**Folding ten-litre spraying quadcopter**

**Who it is for**
- Growers and spraying contractors with small, wet or terraced fields that a tractor can't enter.
- One person brings it in a pickup, unfolds it and sprays all day.

**What it must do**
- Carry 10 litres of spray and stay under 25 kg at take-off, the limit of its aircraft class.
- Hover for at least 8 minutes with a full tank, with a fifth of the battery left.
- Have peak thrust of at least 1.6 times its weight.
- Deliver 3 L/min at 2 bar, over a swath of at least 4 m from 2 m height.
- Measure no more than 2.1 m over the blade tips when open.
- Fold without tools to 750 x 750 mm, no taller than 600 mm.

**What it must stand**
- A level landing at 3 g with a full tank.
- A 20 N sideways knock at a nozzle.
- Pesticide mist, dust, sun, and a low-pressure rinse every day.

**What it must fit**
- Our dealers' 12-cell battery: 44.4 V, 16 Ah, 136 x 214 x 74 mm, 4.2 kg. Its maker fits any plug that we name.
- Battery change and refilling by one person, without tools.

**Business**
- 400 a year.
- A middle-priced product: cost matters, but a breakdown in the season costs us more.
- We are a small farm machinery house with our own machining, sheet-metal and assembly shop. Outside firms do casting, forging, extrusion, every kind of plastics and rubber moulding, composites, springs, electronics and finishing.

## Design

**What 25 kg leaves me**

The liquid takes 10 kg and the battery 4.2, so just under 11 kg remains for everything else. I estimate 13.3 kg dry with the battery, or 23.3 kg full, but I size the drive at 25 kg too.

Propellers of 596 mm have 0.279 m² each. At 57 N per rotor the ideal hover power is 57^1.5/√(2 x 1.2 x 0.279) = 530 W, or 2.1 kW for four. With 57% overall efficiency, which is an assumption, and 80 W for pump and electronics, hover takes about 3.8 kW. At 25 kg it is 4.2 kW.

I buy outrunners of 180 rpm/V, rated 2 N m and 3.2 N m at peak. The structure is sized for 117 N of thrust per rotor at 6,500 rpm. Torque goes as thrust, so hover at 25 kg needs 3.2 x 61/117 = 1.7 N m. Drive is direct, and two 10 x 22 x 6 mm bearings carry each bell.

**Folding so that thrust holds the arm open**

With the motors 1,300 mm apart on the diagonal, the discs clear each other by 323 mm. Fixed arms with folding blades only would still measure 919 + 75 = 994 mm square, so the arms must fold. A sideways fold would stow narrower, but thrust doesn't close such a joint: its lock and the play in its pivot decide where the arm stands. I fold downward. Thrust then presses the outer half's tail onto a half shell on the inner half, and a loose lock doesn't drop the arm in flight.

The pivot is 352 mm from the centre, so the joint carries 117 x 0.298 = 35 N m. The faces meet about 18 mm from the pivot, with 2 kN on them. The 5 mm pin takes about 2.1 kN in double shear, 53 MPa. A threaded sleeve with a 2.6 degree cone closes round both halves by hand; that angle holds itself by friction. The arm folds 86 degrees, which keeps the rear nozzles off the brace. Blades turn back along the arm and end 28 mm short of the pivot.

Arm tubes are 30 x 1.5 mm. At the root clamp's outer face the moment is 117 x 512 = 60 N m, on a section modulus of 912 mm³: 66 MPa, against a yield of 276 for 6061-T6. Carbon tube would save some 270 g over the craft. The estimate leaves 1.7 kg in hand, before baffles, so I take 6061-T6, which the shop saws and drills.

**Two plates, and a tank between the legs**

Two 3 mm plates of 7075-T6, 38 mm apart, hold eight split clamps, two per arm. The plates are laser-cut. Clamp halves are milled and all alike. They pinch the tube by their own screws, so an arm root is a bench assembly that stays together before the upper plate is on.

The tank hangs between the legs, below the rotors. The battery lies in a recess in its top and slides in from the front. On the upper plate the battery would also fit under 600 mm, but it would put 4.2 kg above the arms and take the flight controller's place. The price is that the battery's weight passes through the tank. The filler stands behind the canopy, in the open.

At 400 a year I rotomould the tank in HDPE; a blow mould would cost too much for that number. Its walls are 3 mm, and all fourteen threaded inserts sit in blind bosses, so no screw pierces the wetted wall. Four brackets clamp the legs without drilling them. At 3 g each carries about 15.9 x 9.81 x 3/4 = 117 N; I estimate their grip at 750 N on the thinnest leg, still to be tested.

Legs are 18 x 1.5 mm tube. At 3 g and 25 kg, evenly shared, each takes 184 N, which gives 27 N m at the socket's mouth and 94 MPa.

**Rotors that pull 2.2 kN per blade**

A blade with its bush weighs about 39 g, with its centre 120 mm out: 0.039 x 0.12 x 681² = 2.2 kN. I mould it in glass-filled nylon round a brass bush. The eye's net section is (28 - 12) x 6.5 = 104 mm², so 21 MPa on average. The peak at the bush, with fatigue and creep in warm nylon, has to be worked out and an overspeed test run before release. A steel pin, let into hub and bridge, takes the pull; its M4 screw only clamps. Disc springs give the pivot light friction.

The pods are die-cast. Each joins the motor seat, the controller's housing and half the tube clamp, and with 1,600 a year it pays for its tool. It needs draft, even walls and one machining set-up. The canopy is vacuum-formed ASA.

**Current and liquid**

At 25 kg, with the battery down to 42 V, the main plug carries 100 A. A 45 A plug is out. I choose a QS8-S anti-spark pair, rated 110 A, and order the battery with it. A six-layer board of heavy copper feeds four XT60 sockets at up to 25 A each in hover. Each pair of leads is tied down behind its plug.

Leads and a 6 mm hose run inside each arm and pass over the fold. Two loose turns in the inner tube give them slack. The pump is a bought 60 W diaphragm unit, 5 L/min open and 0.35 MPa. Liquid goes from sump to flow meter, pump, a Y and two tees, and no hose joint lies inside the canopy. Each nozzle has a check valve and a 110 degree fan that spreads across the line of flight.

**Building and servicing it**

The lower plate comes first, with leg sockets, board and ties. Arm roots and upper plate follow, then the legs, then the tank with pump and tray already on it. Brace and skids close the frame. Each arm tube takes its rubber seal for the canopy. Sleeve and collar go on each inner hinge half before it is clamped to its tube. Leads and hose are drawn through before the pod is clamped. Propellers, electronics, canopy and battery follow, and the flow meter and the loose hose fittings come last. For a battery change one parts the main plug, holds the frame's lead aside, slackens the strap, lifts the pack over 4 mm of lip and draws it forward.

**Check against the brief**

- Take-off mass: not shown yet. The estimate is 23.3 kg against 25, without baffles and the larger tank; to be worked out with them and weighed.
- Ten litres: to be tested. I estimate 10.0 L in a level tank, with nothing spare, because air stays in the shoulders.
- Hover: 0.8 x 710 Wh/3.8 kW = 9 minutes, and 8.1 at 25 kg; to be flown.
- Thrust: 2.4 kW at hover efficiency gives 108 N per rotor, 1.76 times 25 kg; to be tested.
- Spray rate: to be tested, since the pump's flow is rated open. The tips' size, for 0.75 L/min each at 2 bar, has to be named.
- Swath: 0.92 + 2 x 2 x tan 55° = 6.6 m by geometry; to be tested in the downwash.
- Open size: met, 1,300 + 596 = 1,896 mm against 2,100.
- Folded size: met, about 680 mm square against 750 and 533 mm high against 600, by hand.
- Landing: the legs hold, with 94 MPa at the socket's mouth and at most 138 at the bolt hole, against 276; cast sockets, nylon tees, the tank's bosses and the tank brackets' grip are to be tested.
- Nozzle knock: the rod sees about 35 MPa at its hose slot, against 276; the acetal nozzle is to be tested.
- Mist, dust, sun and rinsing: to be tested. Pump and speed controllers are sealed. The canopy's notches are 56 mm wide and the arm clamps 48 mm, which would leave 4 mm open on each side. So a seal of 4 mm rubber sheet, 56 x 39 mm like the notch, sits on each arm tube and fills it. The lower plate's grommets have 19 mm bores round leads and hoses of 3 to 6 mm, so they are filled with neutral silicone once these are drawn through. The distribution board is coated, with its sockets masked. Neither filling nor coating is in the model yet. Folded, the arm tubes stand open at the hinge and lead in under the canopy, so the craft is rinsed unfolded. Until the rinse is tested, no jet may be aimed at arm roots or grommets.
- Battery: fits, with 1 mm of play at each end. With the tank's top at 331 mm, the pack lifted over the lips would reach 404.5 mm and brush the supply leads, and worn insulation there could start a fire. So a clip holds each lead under the front of the lower plate, its lowest point at 400.6 mm, and the tank's top is at 323 mm. The lifted pack then reaches 396.5 mm and passes 4 mm under the clips and 5 mm under the leads. Changing it and refilling need no tools; both are to be timed.
- Cost: not costed; parts, tools and labour have to be priced.

Two weak spots stay open. The main plug is the only hard isolation and runs at 91% of its rating in the worst hover; its heat there has to be measured, and a larger plug named if it runs too hot. The lock sleeve has only 1.5 mm of wall over its thread at the neck; its stress in a hard landing has to be worked out, and the neck thickened if need be. What I call for here and in the last paragraph holds up the release. Next I have to:

1. work out the tank's baffles, draw them and estimate the mass again;
2. rinse a craft and look for water under the canopy;
3. fly it with the tank half full.

One more weak spot belongs to that last flight. The tank in the model has no baffles, so slosh needs a flight test. Nor can I accept this one, since it could bring the craft down on someone: safe flight with a part-full tank is missed until baffles go in, and the tank must grow by the volume they take. Their number and depth, and a way to hold them without piercing the wall, have to be worked out.

design.py (build123d, millimetres) builds the pieces and their assembly, and ends with product, the parts list, where each made piece names the folder of its shop programs. Part 1 of 4:

FILE: design.py
"""Folding ten-litre spraying quadcopter."""
import functools
import math
from collections import defaultdict

from build123d import *


# ---- Layout
ARM_Z = 434
MOTOR_R = 650
FOLD_R = 352
ARMS = {"front left": 225, "front right": 315, "rear right": 45, "rear left": 135}
ROTOR_TURNS = {"front left": 1, "front right": -1, "rear right": 1, "rear left": -1}  # 1: anticlockwise from above
ROTOR_POSE = {"front left": 46, "front right": -58, "rear right": -40, "rear left": 64}
BLADE_POSE = {"front left": (-1, 0), "front right": (6, -2), "rear right": (11, -8), "rear left": (-1, -3)}
VALVE_POSE = {"front left": 205, "front right": 270, "rear right": 310, "rear left": 350}
NOZZLE_CAP_POSE = {"front left": 70, "front right": 0, "rear right": 60, "rear left": 80}
CLEAR = {2.5: 2.9, 3: 3.4, 4: 4.5, 5: 5.5, 6: 6.4}  # clearance holes
PITCH = {2.5: 0.45, 3: 0.5, 4: 0.7, 5: 0.8}
LEAD_IN = 0.5
TUBE_PLAY = 0.1  # plain tube stays as drawn, so its sockets are bored this much over

# ---- Centre frame
PLATE_T = 3
PLATE_GAP = 38
DECK_Z = ARM_Z - PLATE_GAP / 2  # top of the lower plate
UPPER_Z = ARM_Z + PLATE_GAP / 2
BODY_HALF_X, BODY_HALF_Y, BODY_CORNER_R = 132, 124, 143
NOSE_HALF_X, NOSE_Y = 55, 135
UPPER_INSET = 4.7
WINDOW_R = 58
CLAMP_R = (86, 133)
CLAMP_T, CLAMP_W, CLAMP_BOLT_Y, CLAMP_SPLIT, CLAMP_CORNER = 10, 48, 19.5, 0.2, 1
CLAMP_SEAT, CLAMP_SCREW_Y, CLAMP_SCREW_DEPTH = 10, 11.5, 6  # each half has a pinch screw, and two threads for its plate
SPACER_AT = [(0, -113), (0, 113), (-121, 0), (121, 0)]
POST_AT = [(x, y) for x in (-108, 108) for y in (-42, 42)]
POST_H = 20
ACCESS_D = 5  # for the key, over each screw of a leg socket
LEAD_GROMMETS, FEED_GROMMET, HOSE_GROMMET_X = [(-24, -110), (24, -110)], (97, 0), 42
HOSE_TEE_Y, HOSE_TEE_L, HOSE_TEE_D, HOSE_TEE_HOLE = 100, 18, 13, 9.5  # the tees hang under the lower plate, behind the battery
HOSE_TEE_SCREWS = [(side * HOSE_TEE_HOLE, HOSE_TEE_Y + HOSE_TEE_HOLE) for side in (-1, 1)]
GROMMET_AT = [*LEAD_GROMMETS, FEED_GROMMET, (-HOSE_GROMMET_X, HOSE_TEE_Y), (HOSE_GROMMET_X, HOSE_TEE_Y)]
GROMMET_HOLE, GROMMET_BORE, GROMMET_OD, GROMMET_LIP, GROMMET_BARB = 25, 19, 31, 2, 27
CONTROLLER_PLATE, CONTROLLER_PLATE_T = (174, 56), 2
CONTROLLER_SCREWS = [(x, y) for x in (-80, 80) for y in (-20, 20)]
CONTROLLER, POWER_MODULE, RECEIVER = (56, 42, 15), (26, 40, 11), (30, 44, 12)
MODULE_X, TAPE_T = 56, 1
P_CLIP_D, P_CLIP_W, P_CLIP_T, P_CLIP_SCREW_X, P_CLIP_END = 6, 10, 1.2, 11, 16
P_CLIP_AT = (21, -66)  # one on each battery lead
LEAD_CLIP_Y = -128.5  # and one more under the plate, which holds the lead above the battery's way out
LEAD_TIE_R, LEAD_TIE_LIFT, LEAD_TIE_BUNDLE = 74, 3, 8.6  # one on each arm's pair of leads, behind its plug
LEAD_TIE_W, LEAD_TIE_HEAD, LEAD_TIE_EYE = 3.6, (6.4, 8.8, 4.6), (4.4, 1.8)
AERIAL_AT, AERIAL_D, AERIAL_L, AERIAL_STUD = [(-121, -15), (121, -15)], 9, 40, (6, 8)  # behind the front legs

# ---- Distribution board
BOARD_AF, BOARD_T, BOARD_LIFT = 96, 2, 5
BOARD_SCREWS = [(-40, 0), (40, 0), (0, -40), (0, 40)]
BOARD_HOLE = 3.2
BATTERY_PADS = [(-13, -32), (13, -32)]
BATTERY_PAD_HOLE = 5.5
XT60_R, XT60_PITCH, XT60_PIN_HOLE = 40, 7.2, 2.7  # Amass XT60PW-F
XT60_TAB_X, XT60_TAB_PITCH, XT60_TAB_SLOT = 6, 13.5, (1.7, 0.6)
XT60_W, XT60_H, XT60_BODY_X, XT60_NOSE_L, XT60_PLUG_L = 15.5, 8.2, (-1.85, 7.65), 7.7, 16
PUMP_SOCKET_AT, MODULE_SOCKET_AT = (25, -6), (25, 6)

# ---- Canopy, z = 0 on the lower plate
CANOPY_T, CANOPY_DRAFT, CANOPY_EDGE_R, CANOPY_RIM_GAP = 1.6, 3, 6, 0.3
SEAL_T, SEAL_SQUEEZE = 1, 0.2  # rubber under the canopy's screws and the camera
CANOPY_H = PLATE_GAP + PLATE_T + POST_H + CANOPY_T
HOOD_H, HOOD_HALF_X, HOOD_HALF_Y = 70, 46, 72
RIB_H, RIB_FALL, RIB_X, RIB_Y, RIB_R, RIB_CORNER_R = 73.5, 4.5, (54, 80), (-78, 98), 4, 9
NOTCH_W, NOTCH_H, NOTCH_R = 56, 39, 3
ARM_SEAL_R, ARM_SEAL_T, ARM_SEAL_BORE = 138.5, 4, 29.4  # rubber sheet, stretched over the arm tube
CAMERA, CAMERA_Z, CAMERA_SCREW_X = (18, 18, 13), 24, 5

# ---- Arm tubes
TUBE_D, TUBE_WALL = 30, 1.5
INNER_TUBE_R = 80
HOSE_SLOT_R, HOSE_SLOT = 522, (26, 9)
LAY_R, LAY_START, LAY_PITCH, LAY_TURNS = 9, 110, 80, 2  # the slack of leads and hose in the inner tube
KEY_HOLE = 3.1  # takes the tip of a locating screw

# ---- Fold, x = 0 at the pivot
PIVOT_Z, PIVOT_D, PIVOT_L = -8, 5, 32
INNER_END, INNER_SEAT, INNER_D, INNER_BORE = -102, -60, 35, 26
THREAD_D, THREAD_PITCH, THREAD_X = 39, 3, (-54, -31)  # M39 x 3
SPLIT_X, BORE_END_X, SHOULDER_X = -26, -14, -10
TONGUE_W, TONGUE_R = 18, 6
HEEL_X, STOP_FLAT_END_X = -8.5, 20  # the folded arm lies on the tongue's heel with a flat of its socket
LIP_CHAMFER, LIP_CHAMFER_L = 2, 15  # where leads and hose leave the bore
TAIL_X, CHEEK_X, SLOT_W = -25.5, -6, 18.2
OUTER_SEAT, OUTER_END, OUTER_D, OUTER_BORE = 7, 32, 36, 24
COLLAR_D, COLLAR_L, COLLAR_BORE, KEY_SEAT = 39, 9, 33, 19
COLLAR_SEAT_D = COLLAR_BORE - 0.06
LUG_W, LUG_DROP, LUG_R, LUG_SCREW_Z, LUG_SEAT_Y, SPOT_D = 13, 25.5, 3, -22, 5, 6
SLIT_W, SAW_D, SAW_Z = 1.5, 50, -36.5
INNER_SAW_X, OUTER_SAW_X = INNER_END + 8, OUTER_END - 2
SLEEVE_X, SLEEVE_D, SLEEVE_NECK_D, SLEEVE_NECK_X = (-56, -8), 46, 42, (-50, -41)
CONE_X, CONE_D = -32, (39.4, 41.6)  # 2.6 degrees a side, so it locks itself; 6 mm of it are spare for thread play and wear
FLUTES, FLUTE_D, FLUTE_DEPTH, FLUTE_END_X = 12, 10, 0.9, -19
SLEEVE_TURNS, FOLD_ANGLE = 8.5, 86  # folded, the rear nozzles stand clear of the brace
SLEEVE_TRAVEL = SLEEVE_X[0] - INNER_END - COLLAR_L  # off its thread and back to the collar
INNER_TUBE_L = FOLD_R + INNER_SEAT - INNER_TUBE_R

# ---- Pod, its origin where the motor's axis meets the arm's
POD_D, POD_TOP, POD_BOTTOM, POD_WALL, POD_EDGE_R = 75, 4, -18, 2.5, 3
POD_DRAFT, CORE_DRAFT, CAST_FILLET = 1.5, 2.5, 0.8
SADDLE_X, SADDLE_SEAT_X, SADDLE_D, WIRE_WAY_D = -86, -42, 35, 25
EAR_X, EAR_L, EAR_W, EAR_T, EAR_R = -70, 22, 49, 7, 4
EAR_SCREWS = [(EAR_X + x, y) for x in (-6, 6) for y in (-20.7, 20.7)]  # tightened to 0.8 N m
BAND_D, BAND_X, BAND_RUN_OUT_X = 39, (-83, -57), -53  # saddle and cap swell to this between their ears
CAP_GAP, CAP_EAR_T, CAP_END_X = 0.6, 8.4, -39
LAMP, LAMP_X, LAMP_HOLE_D, LAMP_HOLE_X = (14, 12, 7), -45.5, 2.5, -40.3
MOTOR_SCREW_R, COLUMN_D, COLUMN_HOLE_D, COLUMN_ROOF = 29, 11.5, 7.2, 6
FLANGE_SCREW_Y, FLANGE_BOSS_D, FLANGE_BOSS_TOP = 12.5, 7, -10.5
POD_DRAIN_D, POD_DRAIN_AT = 2.5, (27, 0)
OUTER_TUBE_L = MOTOR_R + SADDLE_SEAT_X - FOLD_R - OUTER_SEAT

# ---- Motor, z = 0 on the pod
MOTOR_BASE_T, BELL_D, BELL_TOP = 4.5, 73, 30
STATOR_D, STATOR_H, STATOR_Z, STATOR_SLOTS, MAGNETS = 64, 12, 8.5, 24, 28
SHAFT_D, BEARING_D, BEARING_W, BEARING_Z, BEARING_TUBE_D = 10, 22, 6, (2, 17), 28
HUB_SCREW_R, PHASE_X = 12, 19

# ---- Propeller
HUB_T, HUB_D, HUB_W, HUB_FILLET, BLADE_PIVOT_R = 8, 33, 18, 6, 28
HUB_COUNTERBORE = 4
BLADE_PIN_D, BLADE_PIN_PLAY, BLADE_PIN_BORE, BLADE_PIN_SEAT, BLADE_PIN_EDGE = 8, 0.05, 4.2, 1.5, 0.3  # a hollow steel pin, let into hub and bridge
THRUST_WASHER_D, THRUST_WASHER_T, BRIDGE_T, BRIDGE_WAIST = 18, 1, 3, 12
DISCS, DISC_H, DISC_T, DISC_D = 3, 0.55, 0.4, (8.2, 16)  # DIN 2093 C, pressed from 0.9 high to give 150 N
BLADE_ROOT_D, BLADE_ROOT_T, BLADE_EDGE_T = 28, 6.5, 0.9
BUSH_D = 12
PIVOT_GAP = DISCS * DISC_H + 2 * THRUST_WASHER_T + BLADE_ROOT_T  # from hub to bridge
BLADE_ROWS = [  # from the pivot, leading edge, trailing edge, thickness, pitch angle, rise, fullness
    (6.5, 11.5, -11.5, 6.1, 0, 0, 1), (17, 11.5, -11.5, 6, 1.5, 0, 1), (30, 12.5, -15, 5.4, 10, 0, 0.6), (47, 17, -24, 4.5, 17, 0, 0.2),
    (72, 21, -31, 3.8, 18, 0, 0), (105, 20, -30, 3.3, 14.5, 0.5, 0), (150, 17, -25, 2.7, 11, 1.5, 0), (200, 13, -19, 2.2, 8.5, 2.5, 0),
    (240, 9.5, -14, 1.8, 7, 3.5, 0), (270, 4, -8, 1.4, 6.5, 4, 0)]
BLADE_RANGE = (-140, 149)  # until the blade meets the hub, or the other blade's root

# ---- Drop rod and nozzle
FLANGE_D, FLANGE_T, FLANGE_NECK_D, FLANGE_L = 32, 10, 18, 50
ROD_D, ROD_WALL, ROD_L = 14, 1.5, 158
ROD_SEAT_D = ROD_D + TUBE_PLAY
ROD_SLOT_Z, ROD_SLOT = -63, (22, 7)
VALVE_Z, NOZZLE_SCREW_Z = -17, 7
NOZZLE_PORT_D, NOZZLE_PORT_H = 10.6, 13  # push-in port for the 6 mm hose, inside the rod
UNION_L, UNION_AT, UNION_SLOPE = 28, (606, 0, -59), 25

# ---- Landing gear
LEG_D, LEG_WALL, LEG_SPLAY, LEG_RAKE, LEG_TOP_Y = 18, 1.5, 20, 8, 50
SKID_X, SKID_Z, SKID_Y, SKID_WALL, SKID_HOLE_D = 260, 12, (-245, 215), 1.5, 3.1
SKID_CHAMFER = 0.3  # inside and outside, at both ends
PAD_D, PAD_WALL, PAD_L = 24, 3.5, 75  # stretched over the skid
LEG_TOP_Z = DECK_Z - PLATE_T
LEG_AXIS_L = (LEG_TOP_Z - SKID_Z) / math.cos(math.radians(LEG_SPLAY)) / math.cos(math.radians(LEG_RAKE))
LEG_TILT = math.degrees(math.acos(math.cos(math.radians(LEG_SPLAY)) * math.cos(math.radians(LEG_RAKE))))
FOOT_Y = LEG_TOP_Y + LEG_AXIS_L * math.sin(math.radians(LEG_RAKE))
LEG_START, LEG_L = 6, 411
SOCKET_D, SOCKET_L, SOCKET_FLANGE_T, SOCKET_BOLT_Z, SOCKET_FLAT = 24, 31, 5, 22, 14
SOCKET_CORE_D, SOCKET_CORE_DRAFT = 17.5, 2.2  # cored from both ends, then bored down to a shoulder that the leg stands on
SPIGOT_D, SPIGOT_CHAMFER = 17.9, 0.3  # the leg's top is turned to fit
SOCKET_SCREWS = [(-20, 0), (0, -18.5), (0, 18.5)]  # on the plate, outward and across
TEE_D, TEE_L, TEE_H, TEE_FLAT, TEE_BOSS_D, TEE_GAP, TEE_THROAT = 23, 44, 42, 12.5, 8.6, 0.3, 15
TEE_LEG_BOLT, TEE_SKID_BOLT = 31, 14
BRACE_D, BRACE_WALL, BRACE_Z, BRACE_FLAT, BRACE_EYE = 14, 1, 150, 20, 7
BRACE_DRAIN_D, BRACE_DRAIN_X = 2, 140
CLIP_D, CLIP_L, CLIP_EARS_T, CLIP_SLIT, CLIP_REACH, CLIP_BOLT_X = 23, 22, 10, 1.5, 30, 23
CLIP_CORE_D, CLIP_BORE = 17.6, LEG_D + TUBE_PLAY  # extruded small and then bored, so that clip and bracket grip the leg before their slits are shut
BRACKET_D, BRACKET_L, BRACKET_AT = 24, 18, 110
BRACKET_REACH, BRACKET_FLAT, BRACKET_BOLT_Y, BRACKET_EAR_Y = 21.5, 6, 16, (10.5, 22)  # its ear lies behind the leg

# ---- Tank, its top on z = 0
TANK_Z, TANK_WALL, TANK_EDGE_R = 323, 3, 8  # so low that the lifted battery passes under the clips of the supply leads
TANK_HALF_X, TANK_WAIST_Z, TANK_DEPTH, TANK_FRONT_Y, TANK_FRONT_HALF_X, TANK_CORNER_Y = 137, -61, 145, -162, 81, -108
TANK_REAR_Y, TANK_REAR_HALF_X, TANK_REAR_CORNER_Y, TANK_SLOPE_Y, TANK_SLOPE = 295, 92, 180, 92, 9
SUMP_HALF_X, SUMP_Y = 52, (-14, 235)
WELL_Y, WELL_SLOPE = (18, 62), 10  # the floor falls from both ends to the spout's seat
WELL_DEPTH = TANK_DEPTH + (WELL_Y[0] - SUMP_Y[0]) * math.tan(math.radians(WELL_SLOPE))
RECESS_HALF_X, RECESS_DEPTH, RECESS_END_Y = 75, 11, 76
PUMP_PAD_HALF_X, PUMP_PAD_Z = 50, -102
NECK_Y, NECK_SEAT_Z, NECK_SEAT_D, NECK_HOLE = 195, -3, 76, 54
NECK_D, NECK_H, NECK_BORE, NECK_PITCH = 63, 17, 49, 3
SPOUT_Y, SPOUT_HOLE, SPOUT_D, SPOUT_H, SPOUT_BORE, WELD_FLANGE_T = 40, 18, 24, 19, 12, 3
INSERT_D, INSERT_L, POCKET_DEPTH = 8, 8, 11  # wide enough for tray and bracket to bear on the brass
FLOAT_HOLE, FLOAT_SLOT_L = 5.5, 10  # round the M4 screws of tray and pump, for the tank's shrinkage and its growth in the sun
TANK_NUT_D, TANK_NUT_L, TANK_NUT_HEAD_D, TANK_NUT_HEAD_T = 12, 15, 18, 1
KNURL_TIGHT, MELT_ROOM = 0.4, 1  # a heat-set insert's pocket is narrower than its knurl, and deeper than its body
POCKET_D, NUT_POCKET_D, NUT_POCKET_DEPTH = INSERT_D - KNURL_TIGHT, TANK_NUT_D - KNURL_TIGHT, TANK_NUT_L + MELT_ROOM
TRAY_HOLES, TRAY_SLOTS = ([(x, y) for x in (-28, 28)] for y in (-135, 48))
TRAY_SCREWS = TRAY_HOLES + TRAY_SLOTS
PUMP_SCREWS = [(x, y) for x in (-28, 28) for y in (-140, -116)]
STRAP_X, STRAP_Y, STRAP_W, STRAP_T, STRAP_PLATE = 101, -88, 25, 1.5, (20, 30, 2)
RING_WIRE, RING_AT, STRAP_LAP, STRAP_PULL = 3, (9, 21), (32, 64), 10  # up the strap's left flank
STRAP_SCREWS = [(-STRAP_X, STRAP_Y), (STRAP_X, STRAP_Y)]
FILLER_CAP_D, FILLER_CAP_H, FILLER_CAP_T, FILLER_CAP_RIBS, VENT_D = 69, 17, 2.5, 18, 6
GASKET_T, GASKET_SQUEEZE = 2, 0.4
TRAY_T, TRAY_HALF_X, TRAY_TAB, TRAY_RELIEF = 2, 69, (52, 20), 4
LIP_H, LIP_PLAY, LIP_BEND_R, LIP_CORNER_R = 10, 1, 2, 3  # the battery is lifted over the front lips
BATTERY_PAD, BATTERY_PAD_X = (20, 190, 4), 55
BATTERY, BATTERY_Y = (136, 214, 74), -45
TRAY_Y = [BATTERY_Y + end * (BATTERY[1] / 2 + LIP_PLAY - LIP_BEND_R) for end in (-1, 1)]  # where the bends begin
BATTERY_LEAD_AT = (0, 27)  # on the right face, along and up

# ---- Pump and plumbing
PUMP_BRACKET, PUMP_Y, PUMP_SADDLE_SCREWS = (68, 38, 3), -128, (-10, 10)
PUMP_DROP, PUMP_CAN_D, PUMP_PORT = 24, 46, (38, -52, -10)
PUMP_HEAD_SCREWS = [(-22, -64, -8), (22, -64, -8), (-18, -64, 14), (18, -64, 14), (0, -64, 17), (0, -92, -3)]
METER_X, METER_ANGLE, OUTLET_ANGLE, REDUCER_AT, BRANCH_AT = 138, 24, 15, (-133, -176, 192), (-148, -8, 322)
PORT_D, PORT_BORE, PORT_DEPTH = 15.5, 12.1, 9  # push-in sockets for 12 mm hose
LEAD_PLUG_AT, BATTERY_PLUG_AT = (12, -180, 281), (190, -48, 283)

# ---- Antenna
MAST_R, MAST_D, MAST_L, MAST_PLAY = 243, 6, 69, 0.1
MAST_FLAT, MAST_FLAT_L = 2.3, 7  # a flat at each end fixes the compass's heading
MAST_FOOT_TOP, MAST_BOSS_W, MAST_SOCKET_L = 27, 12, 8
MAST_FOOT_RELIEF = 0.3  # clear of the hinge's mouth, so that the foot seats on the shoulder alone
HOLDER_D, HOLDER_T, HOLDER_H = 32, 2, 9
MAST_TIE_Z, MAST_TIE_W, MAST_TIE_T, ANTENNA_LEAD_D = 38, 2.5, 1, 3
ANTENNA_D, ANTENNA_H = 55, 9

UP = (Align.CENTER, Align.CENTER, Align.MIN)
DOWN = (Align.CENTER, Align.CENTER, Align.MAX)


def sin(degrees):
    return math.sin(math.radians(degrees))


def cos(degrees):
    return math.cos(math.radians(degrees))


def tan(degrees):
    return math.tan(math.radians(degrees))


def polar(radius, degrees, across=0):
    return (radius * cos(degrees) - across * sin(degrees), radius * sin(degrees) + across * cos(degrees))


def leg_x(z):
    """How far the plane of a pair of legs stands out at height z."""
    return SKID_X - (z - SKID_Z) * tan(LEG_SPLAY)


def leg_plane(side, end):
    """At a leg's top: z runs down the leg, x outward, square to the pair of legs."""
    down = Vector(side * sin(LEG_SPLAY), 0, -cos(LEG_SPLAY)) * cos(LEG_RAKE) + Vector(0, end * sin(LEG_RAKE), 0)
    return Plane((side * leg_x(LEG_TOP_Z), end * LEG_TOP_Y, LEG_TOP_Z), (side * cos(LEG_SPLAY), 0, sin(LEG_SPLAY)), down)


def socket_plane(side, end):
    """The same, with x in the plane in which the leg leans."""
    leg = leg_plane(side, end)
    return Plane(leg.origin, Vector(0, 0, 1) + leg.z_dir * cos(LEG_TILT), leg.z_dir)


def clip_plane(side):
    """Where the brace meets a rear leg: z down the leg, x toward the other leg."""
    leg, inward = leg_plane(side, 1), Vector(-side, 0, 0)
    across = (inward - leg.z_dir * inward.dot(leg.z_dir)).normalized()
    along = (LEG_TOP_Z + across.Z * CLIP_BOLT_X - BRACE_Z) / -leg.z_dir.Z
    return Plane(leg.origin + leg.z_dir * along, across, leg.z_dir)


def bracket_plane(side, end):
    """On a leg, with x outward and y toward the rear."""
    leg = leg_plane(side, end)
    return Plane(leg.from_local_coords((0, 0, BRACKET_AT)), leg.x_dir, leg.z_dir * -side)


def tank_nut_planes():
    """On the tank's shoulders, in the tank's coordinates, z pointing out."""
    brackets = [bracket_plane(side, end) for side in (-1, 1) for end in (-1, 1)]
    return [Plane(each.from_local_coords((-BRACKET_REACH - TANK_NUT_HEAD_T, BRACKET_BOLT_Y, 0)) - Vector(0, 0, TANK_Z), z_dir=each.x_dir) for each in brackets]


SOCKET_FACE = Plane((0, 0, 0), (cos(LEG_TILT), 0, sin(LEG_TILT)), (-sin(LEG_TILT), 0, cos(LEG_TILT)))  # the plate's underside
SOCKET_CLOCK = leg_plane(1, 1).x_dir.get_signed_angle(socket_plane(1, 1).x_dir, leg_plane(1, 1).z_dir)
BRACE_SPAN = 2 * clip_plane(1).from_local_coords((CLIP_BOLT_X, 0, 0)).X
TANK_TOP_HALF_X = leg_x(TANK_Z) - (BRACKET_REACH + TANK_NUT_HEAD_T) / cos(LEG_SPLAY)
CLAMP_KEYHOLES = {side: [polar(r, a, -side * CLAMP_BOLT_Y) for a in ARMS.values() for r in CLAMP_R] for side in (-1, 1)}  # over the pinch screws, below and above
LEG_SCREWS = [tuple((socket_plane(side, end).location * SOCKET_FACE.location * Pos(*at)).position)[:2] for side in (-1, 1) for end in (-1, 1) for at in SOCKET_SCREWS]
P_CLIP_SCREWS = [(side * (P_CLIP_AT[0] - P_CLIP_SCREW_X), P_CLIP_AT[1]) for side in (-1, 1)]
LEAD_CLIP_SCREWS = [(x - math.copysign(P_CLIP_SCREW_X, x), LEAD_CLIP_Y) for x, _ in LEAD_GROMMETS]
LEAD_CLIP_Z = LEG_TOP_Z - LEAD_TIE_LIFT - P_CLIP_T - P_CLIP_D / 2  # the middle of the lead
LEAD_TIE_REACH = LEAD_TIE_BUNDLE / 2 + LEAD_TIE_HEAD[2] + LEAD_TIE_EYE[0]
LEAD_TIE_SCREWS = [polar(LEAD_TIE_R, a, LEAD_TIE_REACH) for a in ARMS.values()]
CLAMP_SCREWS = [polar(r, a, y) for a in ARMS.values() for r in CLAMP_R for y in (-CLAMP_SCREW_Y, CLAMP_SCREW_Y)]
MOTOR_SCREWS = [polar(MOTOR_SCREW_R, a) for a in (45, 135, 225, 315)]
HUB_SCREWS = [polar(HUB_SCREW_R, a) for a in (45, 135, 225, 315)]
CAMERA_PLANE = Plane((0, -NOSE_Y + CAMERA_Z * tan(CANOPY_DRAFT), CAMERA_Z), (1, 0, 0), (0, -cos(CANOPY_DRAFT), sin(CANOPY_DRAFT)))


# ---- Shapes that several pieces use

def outline(points, plane=Plane.XY):
    with BuildSketch(plane) as sketch:
        with BuildLine():
            Polyline(points, close=True)
        make_face()
    return sketch.sketch


def turned(profile, axis=Axis.Z, mode=Mode.ADD):
    """Revolves points (radius, z) about Z, or (x, radius) about X."""
    return revolve(outline(profile, Plane.XZ), axis, mode=mode)


def faceted(facets, inset):
    """A convex block between facets (point, outward normal) and their mirror images in x, set in all round by inset."""
    with BuildPart() as block:
        Box(900, 900, 900)
        for (x, y, z), (u, v, w) in facets:
            for side in (1, -1) if u else (1,):
                split(bisect_by=Plane((side * x, y, z), z_dir=(side * u, v, w)).offset(-inset), keep=Keep.BOTTOM)
    return block.part


def rounded(facets, radius, inset):
    with BuildPart() as block:
        add(faceted(facets, inset))
        fillet(block.edges(), radius - inset)
    return block.part


def creases(part, hollow=True):
    """The edges where two faces meet at an inside corner, or else at an outside one."""
    normals = defaultdict(list)
    for face in part.faces():
        for edge in face.edges():
            normals[edge].append(face.normal_at(edge @ 0.5))
    sharp = [(edge, pair[0] - pair[1]) for edge, pair in normals.items() if len(pair) == 2 and pair[0].dot(pair[1]) < 0.95]
    return ShapeList(edge for edge, apart in sharp if part.solid().is_inside(edge @ 0.5 + apart.normalized() * 0.05) == hollow)


# ---- Centre frame

def body_outline(inset, nose):
    corner = BODY_CORNER_R * math.sqrt(2)
    quarter = [(BODY_HALF_X, corner - BODY_HALF_X), (corner - BODY_HALF_Y, BODY_HALF_Y)]
    if nose:
        quarter += [(NOSE_HALF_X + NOSE_Y - BODY_HALF_Y, BODY_HALF_Y), (NOSE_HALF_X, NOSE_Y)]
    half = quarter + [(-x, y) for x, y in quarter[::-1]]
    with BuildSketch() as sketch:
        Polygon(half + [(-x, -y) for x, y in half], align=None)
        if inset:
            offset(amount=-inset, kind=Kind.INTERSECTION)
        fillet(sketch.vertices(), CANOPY_EDGE_R)
    return sketch.sketch


def make_lower_plate():
    with BuildPart() as plate:
        extrude(body_outline(0, nose=True), PLATE_T)
        for places, d in ((CLAMP_KEYHOLES[-1] + CLAMP_SCREWS + SPACER_AT + HOSE_TEE_SCREWS, CLEAR[3]), (LEG_SCREWS + P_CLIP_SCREWS + LEAD_CLIP_SCREWS, CLEAR[4]), (AERIAL_AT, CLEAR[6]),
                          (GROMMET_AT, GROMMET_HOLE), (BOARD_SCREWS, 3), (LEAD_TIE_SCREWS, 4)):
            with Locations(*places):
                Hole(d / 2)
    return plate.part


def make_upper_plate():
    with BuildPart() as plate:
        extrude(body_outline(UPPER_INSET, nose=False), PLATE_T)
        Hole(WINDOW_R)
        with Locations(*CLAMP_KEYHOLES[1], *SPACER_AT, *POST_AT, *CLAMP_SCREWS):
            Hole(CLEAR[3] / 2)
        with Locations(*CONTROLLER_SCREWS):
            Hole(3 / 2)
        with Locations(*LEG_SCREWS):
            Hole(ACCESS_D / 2)
    return plate.part


def make_controller_plate():
    with BuildPart() as plate:
        with BuildSketch():
            RectangleRounded(*CONTROLLER_PLATE, 6)
            with Locations(*CONTROLLER_SCREWS):
                Circle(CLEAR[3] / 2, mode=Mode.SUBTRACT)
        extrude(amount=CONTROLLER_PLATE_T)
    return plate.part


def root_clamp_outline():
    with BuildSketch() as sketch:
        with Locations((0, CLAMP_SPLIT)):
            Rectangle(CLAMP_W, PLATE_GAP / 2 - CLAMP_SPLIT, align=(Align.CENTER, Align.MIN))
        fillet(sketch.vertices().group_by(Axis.Y)[-1], CLAMP_CORNER)
        Circle(TUBE_D / 2, mode=Mode.SUBTRACT)
    return sketch.sketch


def make_root_clamp():
    """Half of a split clamp, whose pinch screw goes into the thread of the other half; the tube runs along z, the plate lies on +y."""
    with BuildPart() as clamp:
        extrude(root_clamp_outline(), CLAMP_T / 2, both=True)
        with Locations(Plane.ZX.offset(PLATE_GAP / 2)):
            for side, d in ((-1, CLEAR[3]), (1, 3)):
                with Locations((0, side * CLAMP_BOLT_Y)):
                    CounterBoreHole(d / 2, SPOT_D / 2, PLATE_GAP / 2 - CLAMP_SEAT)
            with GridLocations(0, 2 * CLAMP_SCREW_Y, 1, 2):
                Hole(3 / 2, CLAMP_SCREW_DEPTH)
            Hole(3 / 2)  # for the tube's locating screw
        chamfer(clamp.edges().filter_by(GeomType.CIRCLE).filter_by(lambda e: abs(e.radius - TUBE_D / 2) < 0.01), LEAD_IN)
    return clamp.part


def make_distribution_board():
    with BuildPart() as board:
        with BuildSketch():
            RegularPolygon(BOARD_AF / 2, 8, major_radius=False, rotation=22.5)
            with Locations(*BOARD_SCREWS):
                Circle(BOARD_HOLE / 2, mode=Mode.SUBTRACT)
            with Locations(*BATTERY_PADS):
                Circle(BATTERY_PAD_HOLE / 2, mode=Mode.SUBTRACT)
            with Locations(*(polar(XT60_R, a, side * XT60_PITCH / 2) for a in ARMS.values() for side in (-1, 1))):
                Circle(XT60_PIN_HOLE / 2, mode=Mode.SUBTRACT)
            with PolarLocations(XT60_R + XT60_TAB_X, len(ARMS), min(ARMS.values())), GridLocations(0, XT60_TAB_PITCH, 1, 2):
                SlotOverall(*XT60_TAB_SLOT, mode=Mode.SUBTRACT)
        extrude(amount=BOARD_T)
    return board.part


# ---- Canopy

@functools.cache
def canopy_body(inset):
    """Skirt and deck, the hood that runs over them from nose to tail, and a rib on each side of it."""
    lean, diagonal = tan(CANOPY_DRAFT), math.sqrt(0.5)
    floor, ends = ((0, 0, -30), (0, 0, -1)), (-1, 1)
    skirt = [floor, ((0, 0, CANOPY_H), (0, 0, 1)), ((BODY_HALF_X, 0, 0), (1, 0, lean))]
    hood = [floor, ((0, 0, HOOD_H), (0, 0, 1)), ((HOOD_HALF_X, 0, HOOD_H), (0.5, 0, 1)), ((RIB_X[1], 0, 0), (1, 0, lean))]
    for end in ends:
        skirt += [((0, end * BODY_HALF_Y, 0), (0, end, lean)), ((*polar(BODY_CORNER_R, end * 45), 0), (diagonal, end * diagonal, lean))]
        hood += [((0, end * NOSE_Y, 0), (0, end, lean)), ((NOSE_HALF_X, end * NOSE_Y, 0), (diagonal, end * diagonal, lean)),
                 ((0, end * HOOD_HALF_Y, HOOD_H), (0, end * 0.12, 1))]
    rib = [((0, 0, CANOPY_H - 4), (0, 0, -1)), ((0, RIB_Y[0], RIB_H), (0, RIB_FALL, RIB_Y[1] - RIB_Y[0])), (((RIB_X[1] - RIB_X[0]) / 2, 0, RIB_H), (1, 0, 0.6)),
           ((0, RIB_Y[0], RIB_H), (0, -1, 1.3)), ((0, RIB_Y[1], RIB_H - RIB_FALL), (0, 1, 1))]
    with BuildPart() as ridge:
        add(faceted(rib, inset))
        fillet(ridge.edges().filter_by(lambda e: e.bounding_box().size.Z > RIB_FALL + 1), RIB_CORNER_R - inset)
        fillet(ridge.faces().sort_by(Axis.Z)[-1].edges(), RIB_R - inset)
    with BuildPart() as body:
        add(rounded(skirt, CANOPY_EDGE_R, inset))
        add(rounded(hood, RIB_R, inset))
        with GridLocations(sum(RIB_X), 0, 2, 1):
            add(ridge.part)
    return body.part


def make_canopy():
    with BuildPart() as canopy:
        add(canopy_body(0))
        add(canopy_body(CANOPY_T), mode=Mode.SUBTRACT)
        split(bisect_by=Plane.XY.offset(CANOPY_RIM_GAP))
        for angle in ARMS.values():
            with BuildSketch(Plane((*polar(BODY_CORNER_R, angle), 0), (*polar(1, angle + 90), 0), (*polar(1, angle), 0))):
                RectangleRounded(NOTCH_W, 2 * NOTCH_H, NOTCH_R)
            extrude(amount=8, both=True, mode=Mode.SUBTRACT)
        with Locations(*((x, y, CANOPY_H) for x, y in POST_AT)):
            Cylinder(CLEAR[3] / 2, 10, mode=Mode.SUBTRACT)
        with Locations(CAMERA_PLANE), GridLocations(2 * CAMERA_SCREW_X, 0, 2, 1):
            Cylinder(CLEAR[2.5] / 2, 10, mode=Mode.SUBTRACT)
    return canopy.part


def make_arm_seal(*leads):
    """Fills the canopy's notch round an arm tube; a lead (across, up, diameter) lies in a slot at its edge."""
    with BuildSketch() as sketch:
        with Locations((0, (NOTCH_H - PLATE_GAP) / 2)):
            Rectangle(NOTCH_W, NOTCH_H)
        fillet(sketch.vertices().group_by(Axis.Y)[-1], NOTCH_R)
        Circle(ARM_SEAL_BORE / 2, mode=Mode.SUBTRACT)
        for y, z, d in leads:
            with Locations((y + math.copysign(10 - d / 2, y), z)):
                SlotOverall(20, d, mode=Mode.SUBTRACT)
    with BuildPart() as seal:
        extrude(Plane.YZ * sketch.sketch, ARM_SEAL_T)
    return seal.part


# ---- Arms

def tube(d, wall, length):
    with BuildSketch(Plane.YZ) as section:
        Circle(d / 2)
        Circle(d / 2 - wall, mode=Mode.SUBTRACT)
    return extrude(section.sketch, length)


INNER_KEY_X = INNER_END + COLLAR_L / 2
OUTER_KEY_X = OUTER_END - COLLAR_L / 2
POD_KEY_X = OUTER_TUBE_L + EAR_X - SADDLE_SEAT_X  # along the outer tube


def make_inner_tube():
    with BuildPart() as arm:
        tube(TUBE_D, TUBE_WALL, INNER_TUBE_L)
        with Locations(Location((CLAMP_R[0] - INNER_TUBE_R, 0, 0), (180, 0, 0)), Location((FOLD_R + INNER_KEY_X - INNER_TUBE_R, 0, 0), (-90, 0, 0))):
            Cylinder(KEY_HOLE / 2, TUBE_D, align=UP, mode=Mode.SUBTRACT)
    return arm.part


def make_outer_tube():
    with BuildPart() as arm:
        tube(TUBE_D, TUBE_WALL, OUTER_TUBE_L)
        with Locations(Location((OUTER_KEY_X - OUTER_SEAT, 0, 0), (-90, 0, 0)), Location((POD_KEY_X, 0, 0), (180, 0, 0))):
            Cylinder(KEY_HOLE / 2, TUBE_D, align=UP, mode=Mode.SUBTRACT)
        with BuildSketch():
            with Locations((HOSE_SLOT_R - FOLD_R - OUTER_SEAT, 0)):
                SlotOverall(*HOSE_SLOT)
        extrude(amount=-TUBE_D, mode=Mode.SUBTRACT)
    return arm.part


def collar_outline():
    """A ring with its pinch lug underneath and a flat for the locating screw's head, seen along the arm."""
    with BuildSketch() as sketch:
        Circle(COLLAR_D / 2)
        Rectangle(LUG_W, LUG_DROP, align=(Align.CENTER, Align.MAX))
        fillet([v for v in sketch.vertices() if 0 < abs(v.X) < LUG_W], LUG_R + 0.2)
        split(bisect_by=Plane.YZ.offset(KEY_SEAT), keep=Keep.BOTTOM)
    return sketch.sketch


def collar_holes(x):
    """Spot face, clearance and thread for the M3 pinch screw, and the thread for the tube's locating screw."""
    with BuildPart() as holes:
        with Locations(Location((x, 0, LUG_SCREW_Z), (-90, 0, 0))):
            Cylinder(3 / 2, 2 * LUG_W)
            with Locations((0, 0, -SLIT_W / 2)):
                Cylinder(CLEAR[3] / 2, LUG_W, align=UP)
            with Locations((0, 0, LUG_SEAT_Y)):
                Cylinder(SPOT_D / 2, LUG_W, align=UP)
        with Locations(Location((x, 0, 0), (-90, 0, 0))):
            Cylinder(3 / 2, COLLAR_D, align=UP)
    return holes.part


def sawn_slit(saw_x, way):
    """Runs out where the saw stops."""
    with BuildPart() as slit:
        with BuildSketch(Plane.XZ):
            with Locations((saw_x + way * SAW_D / 2, SAW_Z)):
                SlotCenterToCenter(SAW_D, SAW_D)
        extrude(amount=SLIT_W / 2, both=True)
    return slit.part


THREAD_LEAD = (THREAD_D - INNER_D) / 2
PIVOT_TIGHT, PIVOT_FREE = PIVOT_D - 0.02, PIVOT_D + 0.03
TUBE_SEAT_D = TUBE_D + TUBE_PLAY


def cone_r(x):
    """The taper in the sleeve, on the tail and on the shell under it."""
    return (CONE_D[0] + (CONE_D[1] - CONE_D[0]) * (x - CONE_X) / (SLEEVE_X[1] - CONE_X)) / 2


def make_inner_hinge():
    """Socket, thread, a tapered lower half shell that the tail lies on, and the tongue with its heel."""
    r, neck, seat, tongue_top = INNER_D / 2, COLLAR_SEAT_D / 2, TUBE_SEAT_D / 2, PIVOT_Z + TONGUE_R
    with BuildPart() as hinge:
        turned([(INNER_END, 0), (INNER_END, neck - 0.3), (INNER_END + 0.3, neck), (INNER_END + COLLAR_L, neck), (INNER_END + COLLAR_L, r), (THREAD_X[0], r),
                (THREAD_X[0] + THREAD_LEAD, THREAD_D / 2), (THREAD_X[1], THREAD_D / 2), (THREAD_X[1], r), (SPLIT_X, r), (SPLIT_X, cone_r(SPLIT_X) - LEAD_IN),
                (SPLIT_X + LEAD_IN, cone_r(SPLIT_X + LEAD_IN)), (HEEL_X, cone_r(HEEL_X)), (HEEL_X, 0)], Axis.X)
        with BuildSketch(Plane.YZ.offset(SHOULDER_X)):
            Rectangle(SLEEVE_D, SLEEVE_D)
            with Locations((0, tongue_top)):
                Rectangle(TONGUE_W, SLEEVE_D, align=(Align.CENTER, Align.MAX), mode=Mode.SUBTRACT)
        extrude(amount=HEEL_X - SHOULDER_X, mode=Mode.SUBTRACT)
        with BuildSketch(Plane.XZ):
            with Locations((0, PIVOT_Z)):
                Circle(TONGUE_R)
                Rectangle(-HEEL_X, 2 * TONGUE_R, align=(Align.MAX, Align.CENTER))
                Circle(PIVOT_TIGHT / 2, mode=Mode.SUBTRACT)
        extrude(amount=TONGUE_W / 2, both=True)
        turned([(INNER_END, 0), (INNER_END, seat + LEAD_IN), (INNER_END + LEAD_IN, seat), (INNER_SEAT, seat),
                (INNER_SEAT, INNER_BORE / 2), (BORE_END_X, INNER_BORE / 2), (BORE_END_X, 0)], Axis.X, Mode.SUBTRACT)
        with Locations((SPLIT_X, 0, 0)):
            Box(50, 50, 30, align=(Align.MIN, Align.CENTER, Align.MIN), mode=Mode.SUBTRACT)
        with Locations((BORE_END_X, 0, tongue_top)):  # leads and hose run out level with the tongue, over a chamfered lip
            Box(-BORE_END_X, TONGUE_W, TONGUE_R, align=(Align.MIN, Align.CENTER, Align.MIN), mode=Mode.SUBTRACT)
        for rise in (0.5, 5):
            with BuildSketch(Plane((BORE_END_X - 1, 0, tongue_top - LIP_CHAMFER - 1 + rise))):
                SlotCenterToCenter(LIP_CHAMFER_L, 2 * rise, rotation=90)
        loft(ruled=True, mode=Mode.SUBTRACT)
        with Locations((0, 0, PIVOT_Z)):
            Cylinder(3 / 2, 2 * TONGUE_R, align=DOWN, mode=Mode.SUBTRACT)  # for the screw that secures the pin
        with Locations(Location((INNER_KEY_X, 0, 0), (-90, 0, 0))):
            Cylinder(KEY_HOLE / 2, INNER_D, align=UP, mode=Mode.SUBTRACT)
        add(sawn_slit(INNER_SAW_X, -1), mode=Mode.SUBTRACT)
    return hinge.part


def make_hinge_collar():
    """Goes onto the inner hinge after the sleeve, keeps that from sliding off, and pinches the hinge on its tube."""
    with BuildPart() as collar:
        extrude(Plane.YZ * collar_outline(), COLLAR_L)
        turned([(0, 0), (0, COLLAR_BORE / 2), (COLLAR_L - LEAD_IN, COLLAR_BORE / 2), (COLLAR_L, COLLAR_BORE / 2 + LEAD_IN), (COLLAR_L, 0)], Axis.X, Mode.SUBTRACT)
        Box(3 * COLLAR_L, SLIT_W, LUG_DROP, align=DOWN, mode=Mode.SUBTRACT)
        add(collar_holes(COLLAR_L / 2), mode=Mode.SUBTRACT)
    return collar.part


def stop_flat_z(x):
    """The flat under the outer socket, which lies square on the heel when the arm is folded."""
    return PIVOT_Z + (HEEL_X - x * cos(FOLD_ANGLE)) / sin(FOLD_ANGLE)


def make_outer_hinge():
    """Tapered tail, fork and socket."""
    r, seat, mouth = OUTER_D / 2, TUBE_SEAT_D / 2, SLEEVE_X[1]
    with BuildPart() as hinge:
        turned([(TAIL_X, 0), (TAIL_X, cone_r(TAIL_X) - LEAD_IN), (TAIL_X + LEAD_IN, cone_r(TAIL_X + LEAD_IN)), (mouth - 1, cone_r(mouth - 1)),
                (mouth - 1, r), (OUTER_END, r), (OUTER_END, 0)], Axis.X)
        extrude(Plane.YZ.offset(OUTER_END - COLLAR_L) * collar_outline(), COLLAR_L)
        turned([(TAIL_X, 0), (TAIL_X, OUTER_BORE / 2), (OUTER_SEAT, OUTER_BORE / 2), (OUTER_SEAT, seat), (OUTER_END - LEAD_IN, seat),
                (OUTER_END, seat + LEAD_IN), (OUTER_END, 0)], Axis.X, Mode.SUBTRACT)
        with BuildSketch():
            with Locations((CHEEK_X, 0)):
                Rectangle(50, 50, align=(Align.MAX, Align.CENTER))
            with Locations((OUTER_SEAT, 0)):
                Rectangle(30, SLOT_W, align=(Align.MAX, Align.CENTER))
        extrude(amount=-30, mode=Mode.SUBTRACT)
        flat = [(0, stop_flat_z(0)), (STOP_FLAT_END_X, stop_flat_z(STOP_FLAT_END_X)), (STOP_FLAT_END_X + 0.7, -r), (0, -r - 1)]
        extrude(outline(flat, Plane.XZ), SLOT_W / 2, both=True, mode=Mode.SUBTRACT)
        with Locations(Location((0, 0, PIVOT_Z), (90, 0, 0))):
            Cylinder(PIVOT_FREE / 2, 2 * OUTER_D, mode=Mode.SUBTRACT)
        add([sawn_slit(OUTER_SAW_X, 1), collar_holes(OUTER_KEY_X)], mode=Mode.SUBTRACT)
    return hinge.part


def make_lock_sleeve():
    (start, end), r = SLEEVE_X, SLEEVE_D / 2
    with BuildPart() as sleeve:
        turned([(start, THREAD_D / 2), (start, SLEEVE_NECK_D / 2 - LEAD_IN), (start + LEAD_IN, SLEEVE_NECK_D / 2), (SLEEVE_NECK_X[0], SLEEVE_NECK_D / 2),
                (SLEEVE_NECK_X[1], r), (end - LEAD_IN, r), (end, r - LEAD_IN), (end, cone_r(end)), (CONE_X, cone_r(CONE_X)), (CONE_X, THREAD_D / 2)], Axis.X)
        for k in range(FLUTES):
            with Locations(Rot(k * 360 / FLUTES, 0, 0) * Pos(FLUTE_END_X, 0, r - FLUTE_DEPTH + FLUTE_D / 2) * Rot(0, 90, 0)):
                Cylinder(FLUTE_D / 2, FLUTE_END_X - start, align=DOWN, mode=Mode.SUBTRACT)
                Sphere(FLUTE_D / 2, mode=Mode.SUBTRACT)
    return sleeve.part


# ---- Pod

def half_round(d, start, end, side):
    """Half a cylinder along x, above (1) or below (-1) z = 0."""
    with BuildSketch(Plane.YZ.offset(start)) as section:
        Circle(d / 2)
        split(bisect_by=Plane.XZ, keep=Keep.BOTTOM if side > 0 else Keep.TOP)
    return section.sketch, end - start


def clamp_shell(end, side):
    """The outside of half the tube clamp, above (1) or below (-1) z = 0."""
    r = SADDLE_D / 2
    with BuildPart() as shell:
        turned([(SADDLE_X, 0), (SADDLE_X, r), (BAND_X[0], BAND_D / 2), (BAND_X[1], BAND_D / 2), (BAND_RUN_OUT_X, r), (end, r), (end, 0)], Axis.X)
        split(bisect_by=Plane.XY, keep=Keep.TOP if side > 0 else Keep.BOTTOM)
        if side < 0:
            split(bisect_by=Plane.XY.offset(-KEY_SEAT))  # a flat for the locating screw's head
    return shell.part


def saddle_end(side):
    """Gives the draft to the end where the tube comes in."""
    return Plane((SADDLE_X, 0, 0), z_dir=(cos(POD_DRAFT), 0, -side * sin(POD_DRAFT)))

def pod_casting(stock=0):
    """The drum that holds the speed controller and carries the motor, with the lower half of the tube clamp."""
    r, top, floor = POD_D / 2, POD_TOP + stock, POD_BOTTOM + POD_WALL
    with BuildPart() as room:
        turned([(0, floor), (r - POD_WALL - (POD_TOP - floor) * tan(CORE_DRAFT), floor), (r - POD_WALL + stock * tan(CORE_DRAFT), top), (0, top)])
        fillet(room.edges().group_by(Axis.Z)[0], 1.5)
        with BuildSketch(Plane.XY.offset(floor)):
            with PolarLocations(MOTOR_SCREW_R + 5, 4, 45):
                SlotCenterToCenter(10, COLUMN_D)
            with GridLocations(0, 2 * FLANGE_SCREW_Y, 1, 2):
                Circle(FLANGE_BOSS_D / 2, mode=Mode.SUBTRACT)
        extrude(amount=top - floor + 1, taper=CORE_DRAFT, mode=Mode.SUBTRACT)
        with Locations(*((0, y, floor) for y in (-FLANGE_SCREW_Y, FLANGE_SCREW_Y))):
            Cone(FLANGE_BOSS_D / 2 + 0.4, FLANGE_BOSS_D / 2, FLANGE_BOSS_TOP - floor, align=UP, mode=Mode.SUBTRACT)
    with BuildPart() as pod:
        turned([(0, POD_BOTTOM), (r + POD_BOTTOM * tan(POD_DRAFT), POD_BOTTOM), (r, 0), (r - top * tan(POD_DRAFT), top), (0, top)])
        fillet(pod.edges().group_by(Axis.Z)[0], POD_EDGE_R)
        add(clamp_shell(-r + 10, -1))
        with BuildSketch():
            with Locations((EAR_X, 0)):
                RectangleRounded(EAR_L, EAR_W, EAR_R)
        extrude(amount=-EAR_T, taper=POD_DRAFT)
        split(bisect_by=saddle_end(-1))
        add(room.part, mode=Mode.SUBTRACT)
        extrude(*half_round(TUBE_D, SADDLE_X - 1, SADDLE_SEAT_X, -1), dir=(1, 0, 0), mode=Mode.SUBTRACT)
        extrude(*half_round(WIRE_WAY_D, SADDLE_X, -r + 10, -1), dir=(1, 0, 0), mode=Mode.SUBTRACT)
        way = [(-WIRE_WAY_D / 2, 0), (WIRE_WAY_D / 2, 0), (WIRE_WAY_D / 2 + 0.5, 2 * POD_TOP), (-WIRE_WAY_D / 2 - 0.5, 2 * POD_TOP)]
        extrude(outline(way, Plane.YZ.offset(SADDLE_SEAT_X)), 15, dir=(1, 0, 0), mode=Mode.SUBTRACT)
        depth = POD_TOP - COLUMN_ROOF - POD_BOTTOM
        with Locations(*((x, y, POD_BOTTOM) for x, y in MOTOR_SCREWS)):
            Cone(COLUMN_HOLE_D / 2, COLUMN_HOLE_D / 2 - depth * tan(2), depth, align=UP, mode=Mode.SUBTRACT)
        inside = creases(pod.part)
        seats = [e for e in inside if abs(e.center().X - SADDLE_SEAT_X) < 0.1 or abs(e.center().Z) < 0.1 or e.is_closed and e.center().Z > FLANGE_BOSS_TOP]
        fillet([e for e in inside if e not in seats], CAST_FILLET)
    return pod.part


def make_pod():
    with BuildPart() as pod:
        add(pod_casting())
        with Locations(*MOTOR_SCREWS):
            Hole(CLEAR[3] / 2)
        with Locations(*EAR_SCREWS, (EAR_X, 0), (0, -FLANGE_SCREW_Y), (0, FLANGE_SCREW_Y)):
            Hole(3 / 2)
        for at, d in ((POD_DRAIN_AT, POD_DRAIN_D), ((LAMP_HOLE_X, 0), LAMP_HOLE_D)):
            with Locations(at):
                Hole(d / 2)
    return pod.part


def pod_cap_casting():
    with BuildPart() as cap:
        add(clamp_shell(CAP_END_X, 1))
        with BuildSketch():
            with Locations((EAR_X, 0)):
                RectangleRounded(EAR_L, EAR_W, EAR_R)
        extrude(amount=CAP_GAP + CAP_EAR_T, taper=POD_DRAFT)
        split(bisect_by=Plane.XY.offset(CAP_GAP))
        split(bisect_by=saddle_end(1))
        split(bisect_by=Plane((CAP_END_X, 0, 0), z_dir=(-cos(POD_DRAFT), 0, -sin(POD_DRAFT))))
        fillet(creases(cap.part), CAST_FILLET)
        with BuildPart(mode=Mode.SUBTRACT):
            extrude(*half_round(TUBE_D, SADDLE_X - 1, CAP_END_X, 1), dir=(1, 0, 0))
            split(bisect_by=Plane((SADDLE_SEAT_X + 0.8, 0, 0), z_dir=(-cos(CORE_DRAFT), 0, -sin(CORE_DRAFT))))
    return cap.part


def make_pod_cap():
    with BuildPart() as cap:
        add(pod_cap_casting())
        with Locations(*EAR_SCREWS):
            Hole(CLEAR[3] / 2)
    return cap.part


# ---- Propeller

def hub_outline():
    with BuildSketch() as sketch:
        SlotCenterToCenter(2 * BLADE_PIVOT_R, HUB_W)
        Circle(HUB_D / 2)
        fillet([v for v in sketch.vertices() if abs(v.X) < HUB_D / 2 and abs(v.Y) > 1], HUB_FILLET)
    return sketch.sketch


def make_hub():
    with BuildPart() as hub:
        extrude(hub_outline(), HUB_T)
        Hole((SHAFT_D + 0.03) / 2)  # on the motor's pilot
        with Locations((0, 0, HUB_T)), GridLocations(2 * BLADE_PIVOT_R, 0, 2, 1):
            CounterBoreHole(4 / 2, BLADE_PIN_D / 2, BLADE_PIN_SEAT)
        with Locations(*((x, y, HUB_T) for x, y in HUB_SCREWS)):
            CounterBoreHole(CLEAR[3] / 2, SPOT_D / 2, HUB_COUNTERBORE)
    return hub.part


def bridge_outline():
    with BuildSketch() as sketch:
        Rectangle(2 * BLADE_PIVOT_R, BRIDGE_WAIST)
        with GridLocations(2 * BLADE_PIVOT_R, 0, 2, 1):
            Circle(HUB_W / 2)
        fillet([v for v in sketch.vertices() if abs(abs(v.Y) - BRIDGE_WAIST / 2) < 0.01], HUB_FILLET)
    return sketch.sketch


def make_bridge():
    with BuildPart() as bridge:
        extrude(bridge_outline(), BRIDGE_T)
        with Locations(Rot(180, 0, 0)), GridLocations(2 * BLADE_PIVOT_R, 0, 2, 1):
            CounterBoreHole(CLEAR[4] / 2, BLADE_PIN_D / 2, BLADE_PIN_SEAT)
    return bridge.part


BLADE_PIN_L = PIVOT_GAP + 2 * BLADE_PIN_SEAT


def make_blade_pin():
    """The blade's screw clamps it between hub and bridge, and so carries none of the blade's pull."""
    r, bore, edge = (BLADE_PIN_D - BLADE_PIN_PLAY) / 2, BLADE_PIN_BORE / 2, BLADE_PIN_EDGE
    with BuildPart() as pin:
        turned([(bore, 0), (r - edge, 0), (r, edge), (r, BLADE_PIN_L - edge), (r - edge, BLADE_PIN_L), (bore, BLADE_PIN_L)])
    return pin.part


def make_blade_bush():
    """Knurled, and moulded into the blade's root"""
    with BuildPart() as bush:
        Cylinder(BUSH_D / 2, BLADE_ROOT_T)
        Hole(BLADE_PIN_D / 2)
    return bush.part


def chord_ends(row):
    x, lead, trail, _, angle, rise, _ = row
    return Vector(x, lead, rise + lead * tan(angle)), Vector(x, trail, rise + trail * tan(angle))


def aerofoil(row):
    """A section with a blunt land at both edges; fullness 1 is the oval neck, 0 the flat-bottomed wing."""
    (lead, trail), thickness, full = chord_ends(row), row[3], row[6]
    shares = [0, 0.04, 0.12, 0.3, 0.5, 0.7, 0.88, 0.96, 1]
    crest, power = 0.6 + 0.4 * full, 0.85 - 0.35 * full
    swell = [(thickness - BLADE_EDGE_T) * (4 * s ** crest * (1 - s ** crest)) ** power for s in shares]
    sides = [[lead + (trail - lead) * s + Vector(0, 0, way * (BLADE_EDGE_T / 2 + part * h)) for s, h in zip(shares, swell)]
             for way, part in ((1, 0.8 - 0.3 * full), (-1, 0.2 + 0.3 * full))]
    back, face = (Edge.make_spline(side, parameters=shares) for side in sides)
    return Face(Wire([back, Edge.make_line(sides[0][-1], sides[1][-1]), face, Edge.make_line(sides[1][0], sides[0][0])]))


@functools.cache
def make_blade_ccw():
    with BuildPart() as blade:
        loft([aerofoil(row) for row in BLADE_ROWS])
        Cylinder(BLADE_ROOT_D / 2, BLADE_ROOT_T, rotation=(0, 0, 180))
        Cylinder(BUSH_D / 2, BLADE_ROOT_T, mode=Mode.SUBTRACT)
    return blade.part


def make_blade_cw():
    return mirror(make_blade_ccw(), Plane.XZ)


# ---- Drop rod and mast

def make_rod_flange():
    bore = ROD_SEAT_D / 2
    with BuildPart() as flange:
        turned([(bore, 0), (FLANGE_D / 2, 0), (FLANGE_D / 2, -FLANGE_T + LEAD_IN), (FLANGE_D / 2 - LEAD_IN, -FLANGE_T), (FLANGE_NECK_D / 2, -FLANGE_T),
                (FLANGE_NECK_D / 2, -FLANGE_L + LEAD_IN), (FLANGE_NECK_D / 2 - LEAD_IN, -FLANGE_L), (bore + LEAD_IN, -FLANGE_L), (bore, -FLANGE_L + LEAD_IN)])
        with GridLocations(0, 2 * FLANGE_SCREW_Y, 1, 2):
            Hole(CLEAR[3] / 2)
        with Locations(Location((0, 0, -FLANGE_T / 2), (0, 90, 0))):
            Cylinder(3 / 2, FLANGE_D, align=UP, mode=Mode.SUBTRACT)
    return flange.part


def make_drop_rod():
    """Hangs along +x from its top; the hose comes in through the slot."""
    with BuildPart() as rod:
        tube(ROD_D, ROD_WALL, ROD_L)
        with BuildSketch():
            with Locations((-ROD_SLOT_Z, 0)):
                SlotOverall(*ROD_SLOT)
        extrude(amount=-ROD_D, mode=Mode.SUBTRACT)
        with Locations((FLANGE_T / 2, 0, 0)):
            Cylinder(KEY_HOLE / 2, ROD_D, align=UP, mode=Mode.SUBTRACT)
    return rod.part


MAST_X = MAST_R - FOLD_R - INNER_END  # from the hinge's mouth
MAST_FOOT_X = MAST_X - MAST_BOSS_W / 2
MAST_Z = MAST_FOOT_TOP - MAST_SOCKET_L
MAST_SCREW_Z = MAST_Z + MAST_FLAT_L / 2


def mast_boss_outline():
    """A thinner ring with the mast's boss on top, seen along the arm."""
    with BuildSketch() as sketch:
        Circle(OUTER_D / 2)
        Rectangle(MAST_BOSS_W, MAST_FOOT_TOP, align=(Align.CENTER, Align.MIN))
        fillet([v for v in sketch.vertices() if v.Y > 1], LUG_R + 0.2)
    return sketch.sketch


def make_mast_foot():
    """The rear right arm's hinge collar, carried on inboard, so that the collar's locating screw keeps the mast upright."""
    with BuildPart() as foot:
        extrude(Plane.YZ * mast_boss_outline(), MAST_FOOT_X)
        turned([(MAST_FOOT_X, 0), (MAST_FOOT_X, TUBE_SEAT_D / 2), (-MAST_FOOT_RELIEF, TUBE_SEAT_D / 2), (-MAST_FOOT_RELIEF, COLLAR_BORE / 2),
                (0, COLLAR_BORE / 2), (0, 0)], Axis.X, Mode.SUBTRACT)
        add(make_hinge_collar())
        Box(-2 * MAST_FOOT_X, SLIT_W, LUG_DROP, align=DOWN, mode=Mode.SUBTRACT)
        with Locations((MAST_X, 0, MAST_Z)):
            Cylinder((MAST_D + MAST_PLAY) / 2, MAST_SOCKET_L, align=UP, mode=Mode.SUBTRACT)
        with Locations(Location((MAST_X, 0, MAST_SCREW_Z), (-90, 0, 0))):
            Cylinder(3 / 2, MAST_BOSS_W, align=UP, mode=Mode.SUBTRACT)
    return foot.part


def make_mast():
    with BuildPart() as mast:
        Cylinder(MAST_D / 2, MAST_L, align=UP)
        chamfer(mast.edges().filter_by(GeomType.CIRCLE), LEAD_IN)
        with Locations((0, MAST_FLAT, 0), (0, MAST_FLAT, MAST_L)):
            Box(MAST_D, MAST_D, 2 * MAST_FLAT_L, align=(Align.CENTER, Align.MIN, Align.CENTER), mode=Mode.SUBTRACT)
    return mast.part


# ---- Landing gear

def leg_socket_casting():
    """z runs down the leg; the flange lies against the plate at the leg's tilt."""
    with BuildPart() as flange:
        with BuildSketch(Plane.XY.offset(-12)) as lobes:
            Circle(SOCKET_D / 2 + 4)
            with Locations(*((u * cos(LEG_TILT) - 1, v) for u, v in SOCKET_SCREWS)):
                Circle(6.5)
            fillet([v for v in lobes.vertices() if abs(math.hypot(v.X, v.Y) - SOCKET_D / 2 - 4) < 0.01 and abs(v.Y) > 1], 4)
        extrude(amount=30, taper=POD_DRAFT)
        split(bisect_by=SOCKET_FACE.offset(SOCKET_FLANGE_T), keep=Keep.BOTTOM)
    with BuildPart() as socket:
        with BuildSketch(Plane.XY.offset(-9)):
            Circle(SOCKET_D / 2 + (SOCKET_L + 9) * tan(1))
        extrude(amount=SOCKET_L + 9, taper=1)
        with BuildSketch(Plane.XY.offset(-9)):
            RectangleRounded(2 * (SOCKET_FLAT + (SOCKET_BOLT_Z + 9) * tan(1)), 10, 1.5)  # seats for the bolt and its nut
        extrude(amount=SOCKET_L + 9, taper=1)
        add(flange.part)
        split(bisect_by=SOCKET_FACE)
        fillet(creases(socket.part), CAST_FILLET)
    return socket.part


def socket_vent():
    """Above the leg's shoulder the socket stays as cored."""
    r = LEG_D / 2 - LEG_WALL
    with BuildPart() as core:
        turned([(0, LEG_START), (r, LEG_START), (r + SOCKET_L * tan(CORE_DRAFT), LEG_START - SOCKET_L), (0, LEG_START - SOCKET_L)])
    return core.part


def make_leg_socket():
    r = LEG_D / 2
    with BuildPart() as socket:
        add(leg_socket_casting())
        add(socket_vent(), mode=Mode.SUBTRACT)
        turned([(0, LEG_START), (r, LEG_START), (r, SOCKET_L - LEAD_IN), (r + LEAD_IN, SOCKET_L), (0, SOCKET_L)], mode=Mode.SUBTRACT)
        with Locations(Location((0, 0, SOCKET_BOLT_Z), (0, 90, 0))):
            Cylinder(CLEAR[4] / 2, 2 * SOCKET_D, mode=Mode.SUBTRACT)
        with Locations(SOCKET_FACE), Locations(*SOCKET_SCREWS):
            Cylinder(4 / 2, 2 * SOCKET_FLANGE_T + 0.2, mode=Mode.SUBTRACT)
    return socket.part
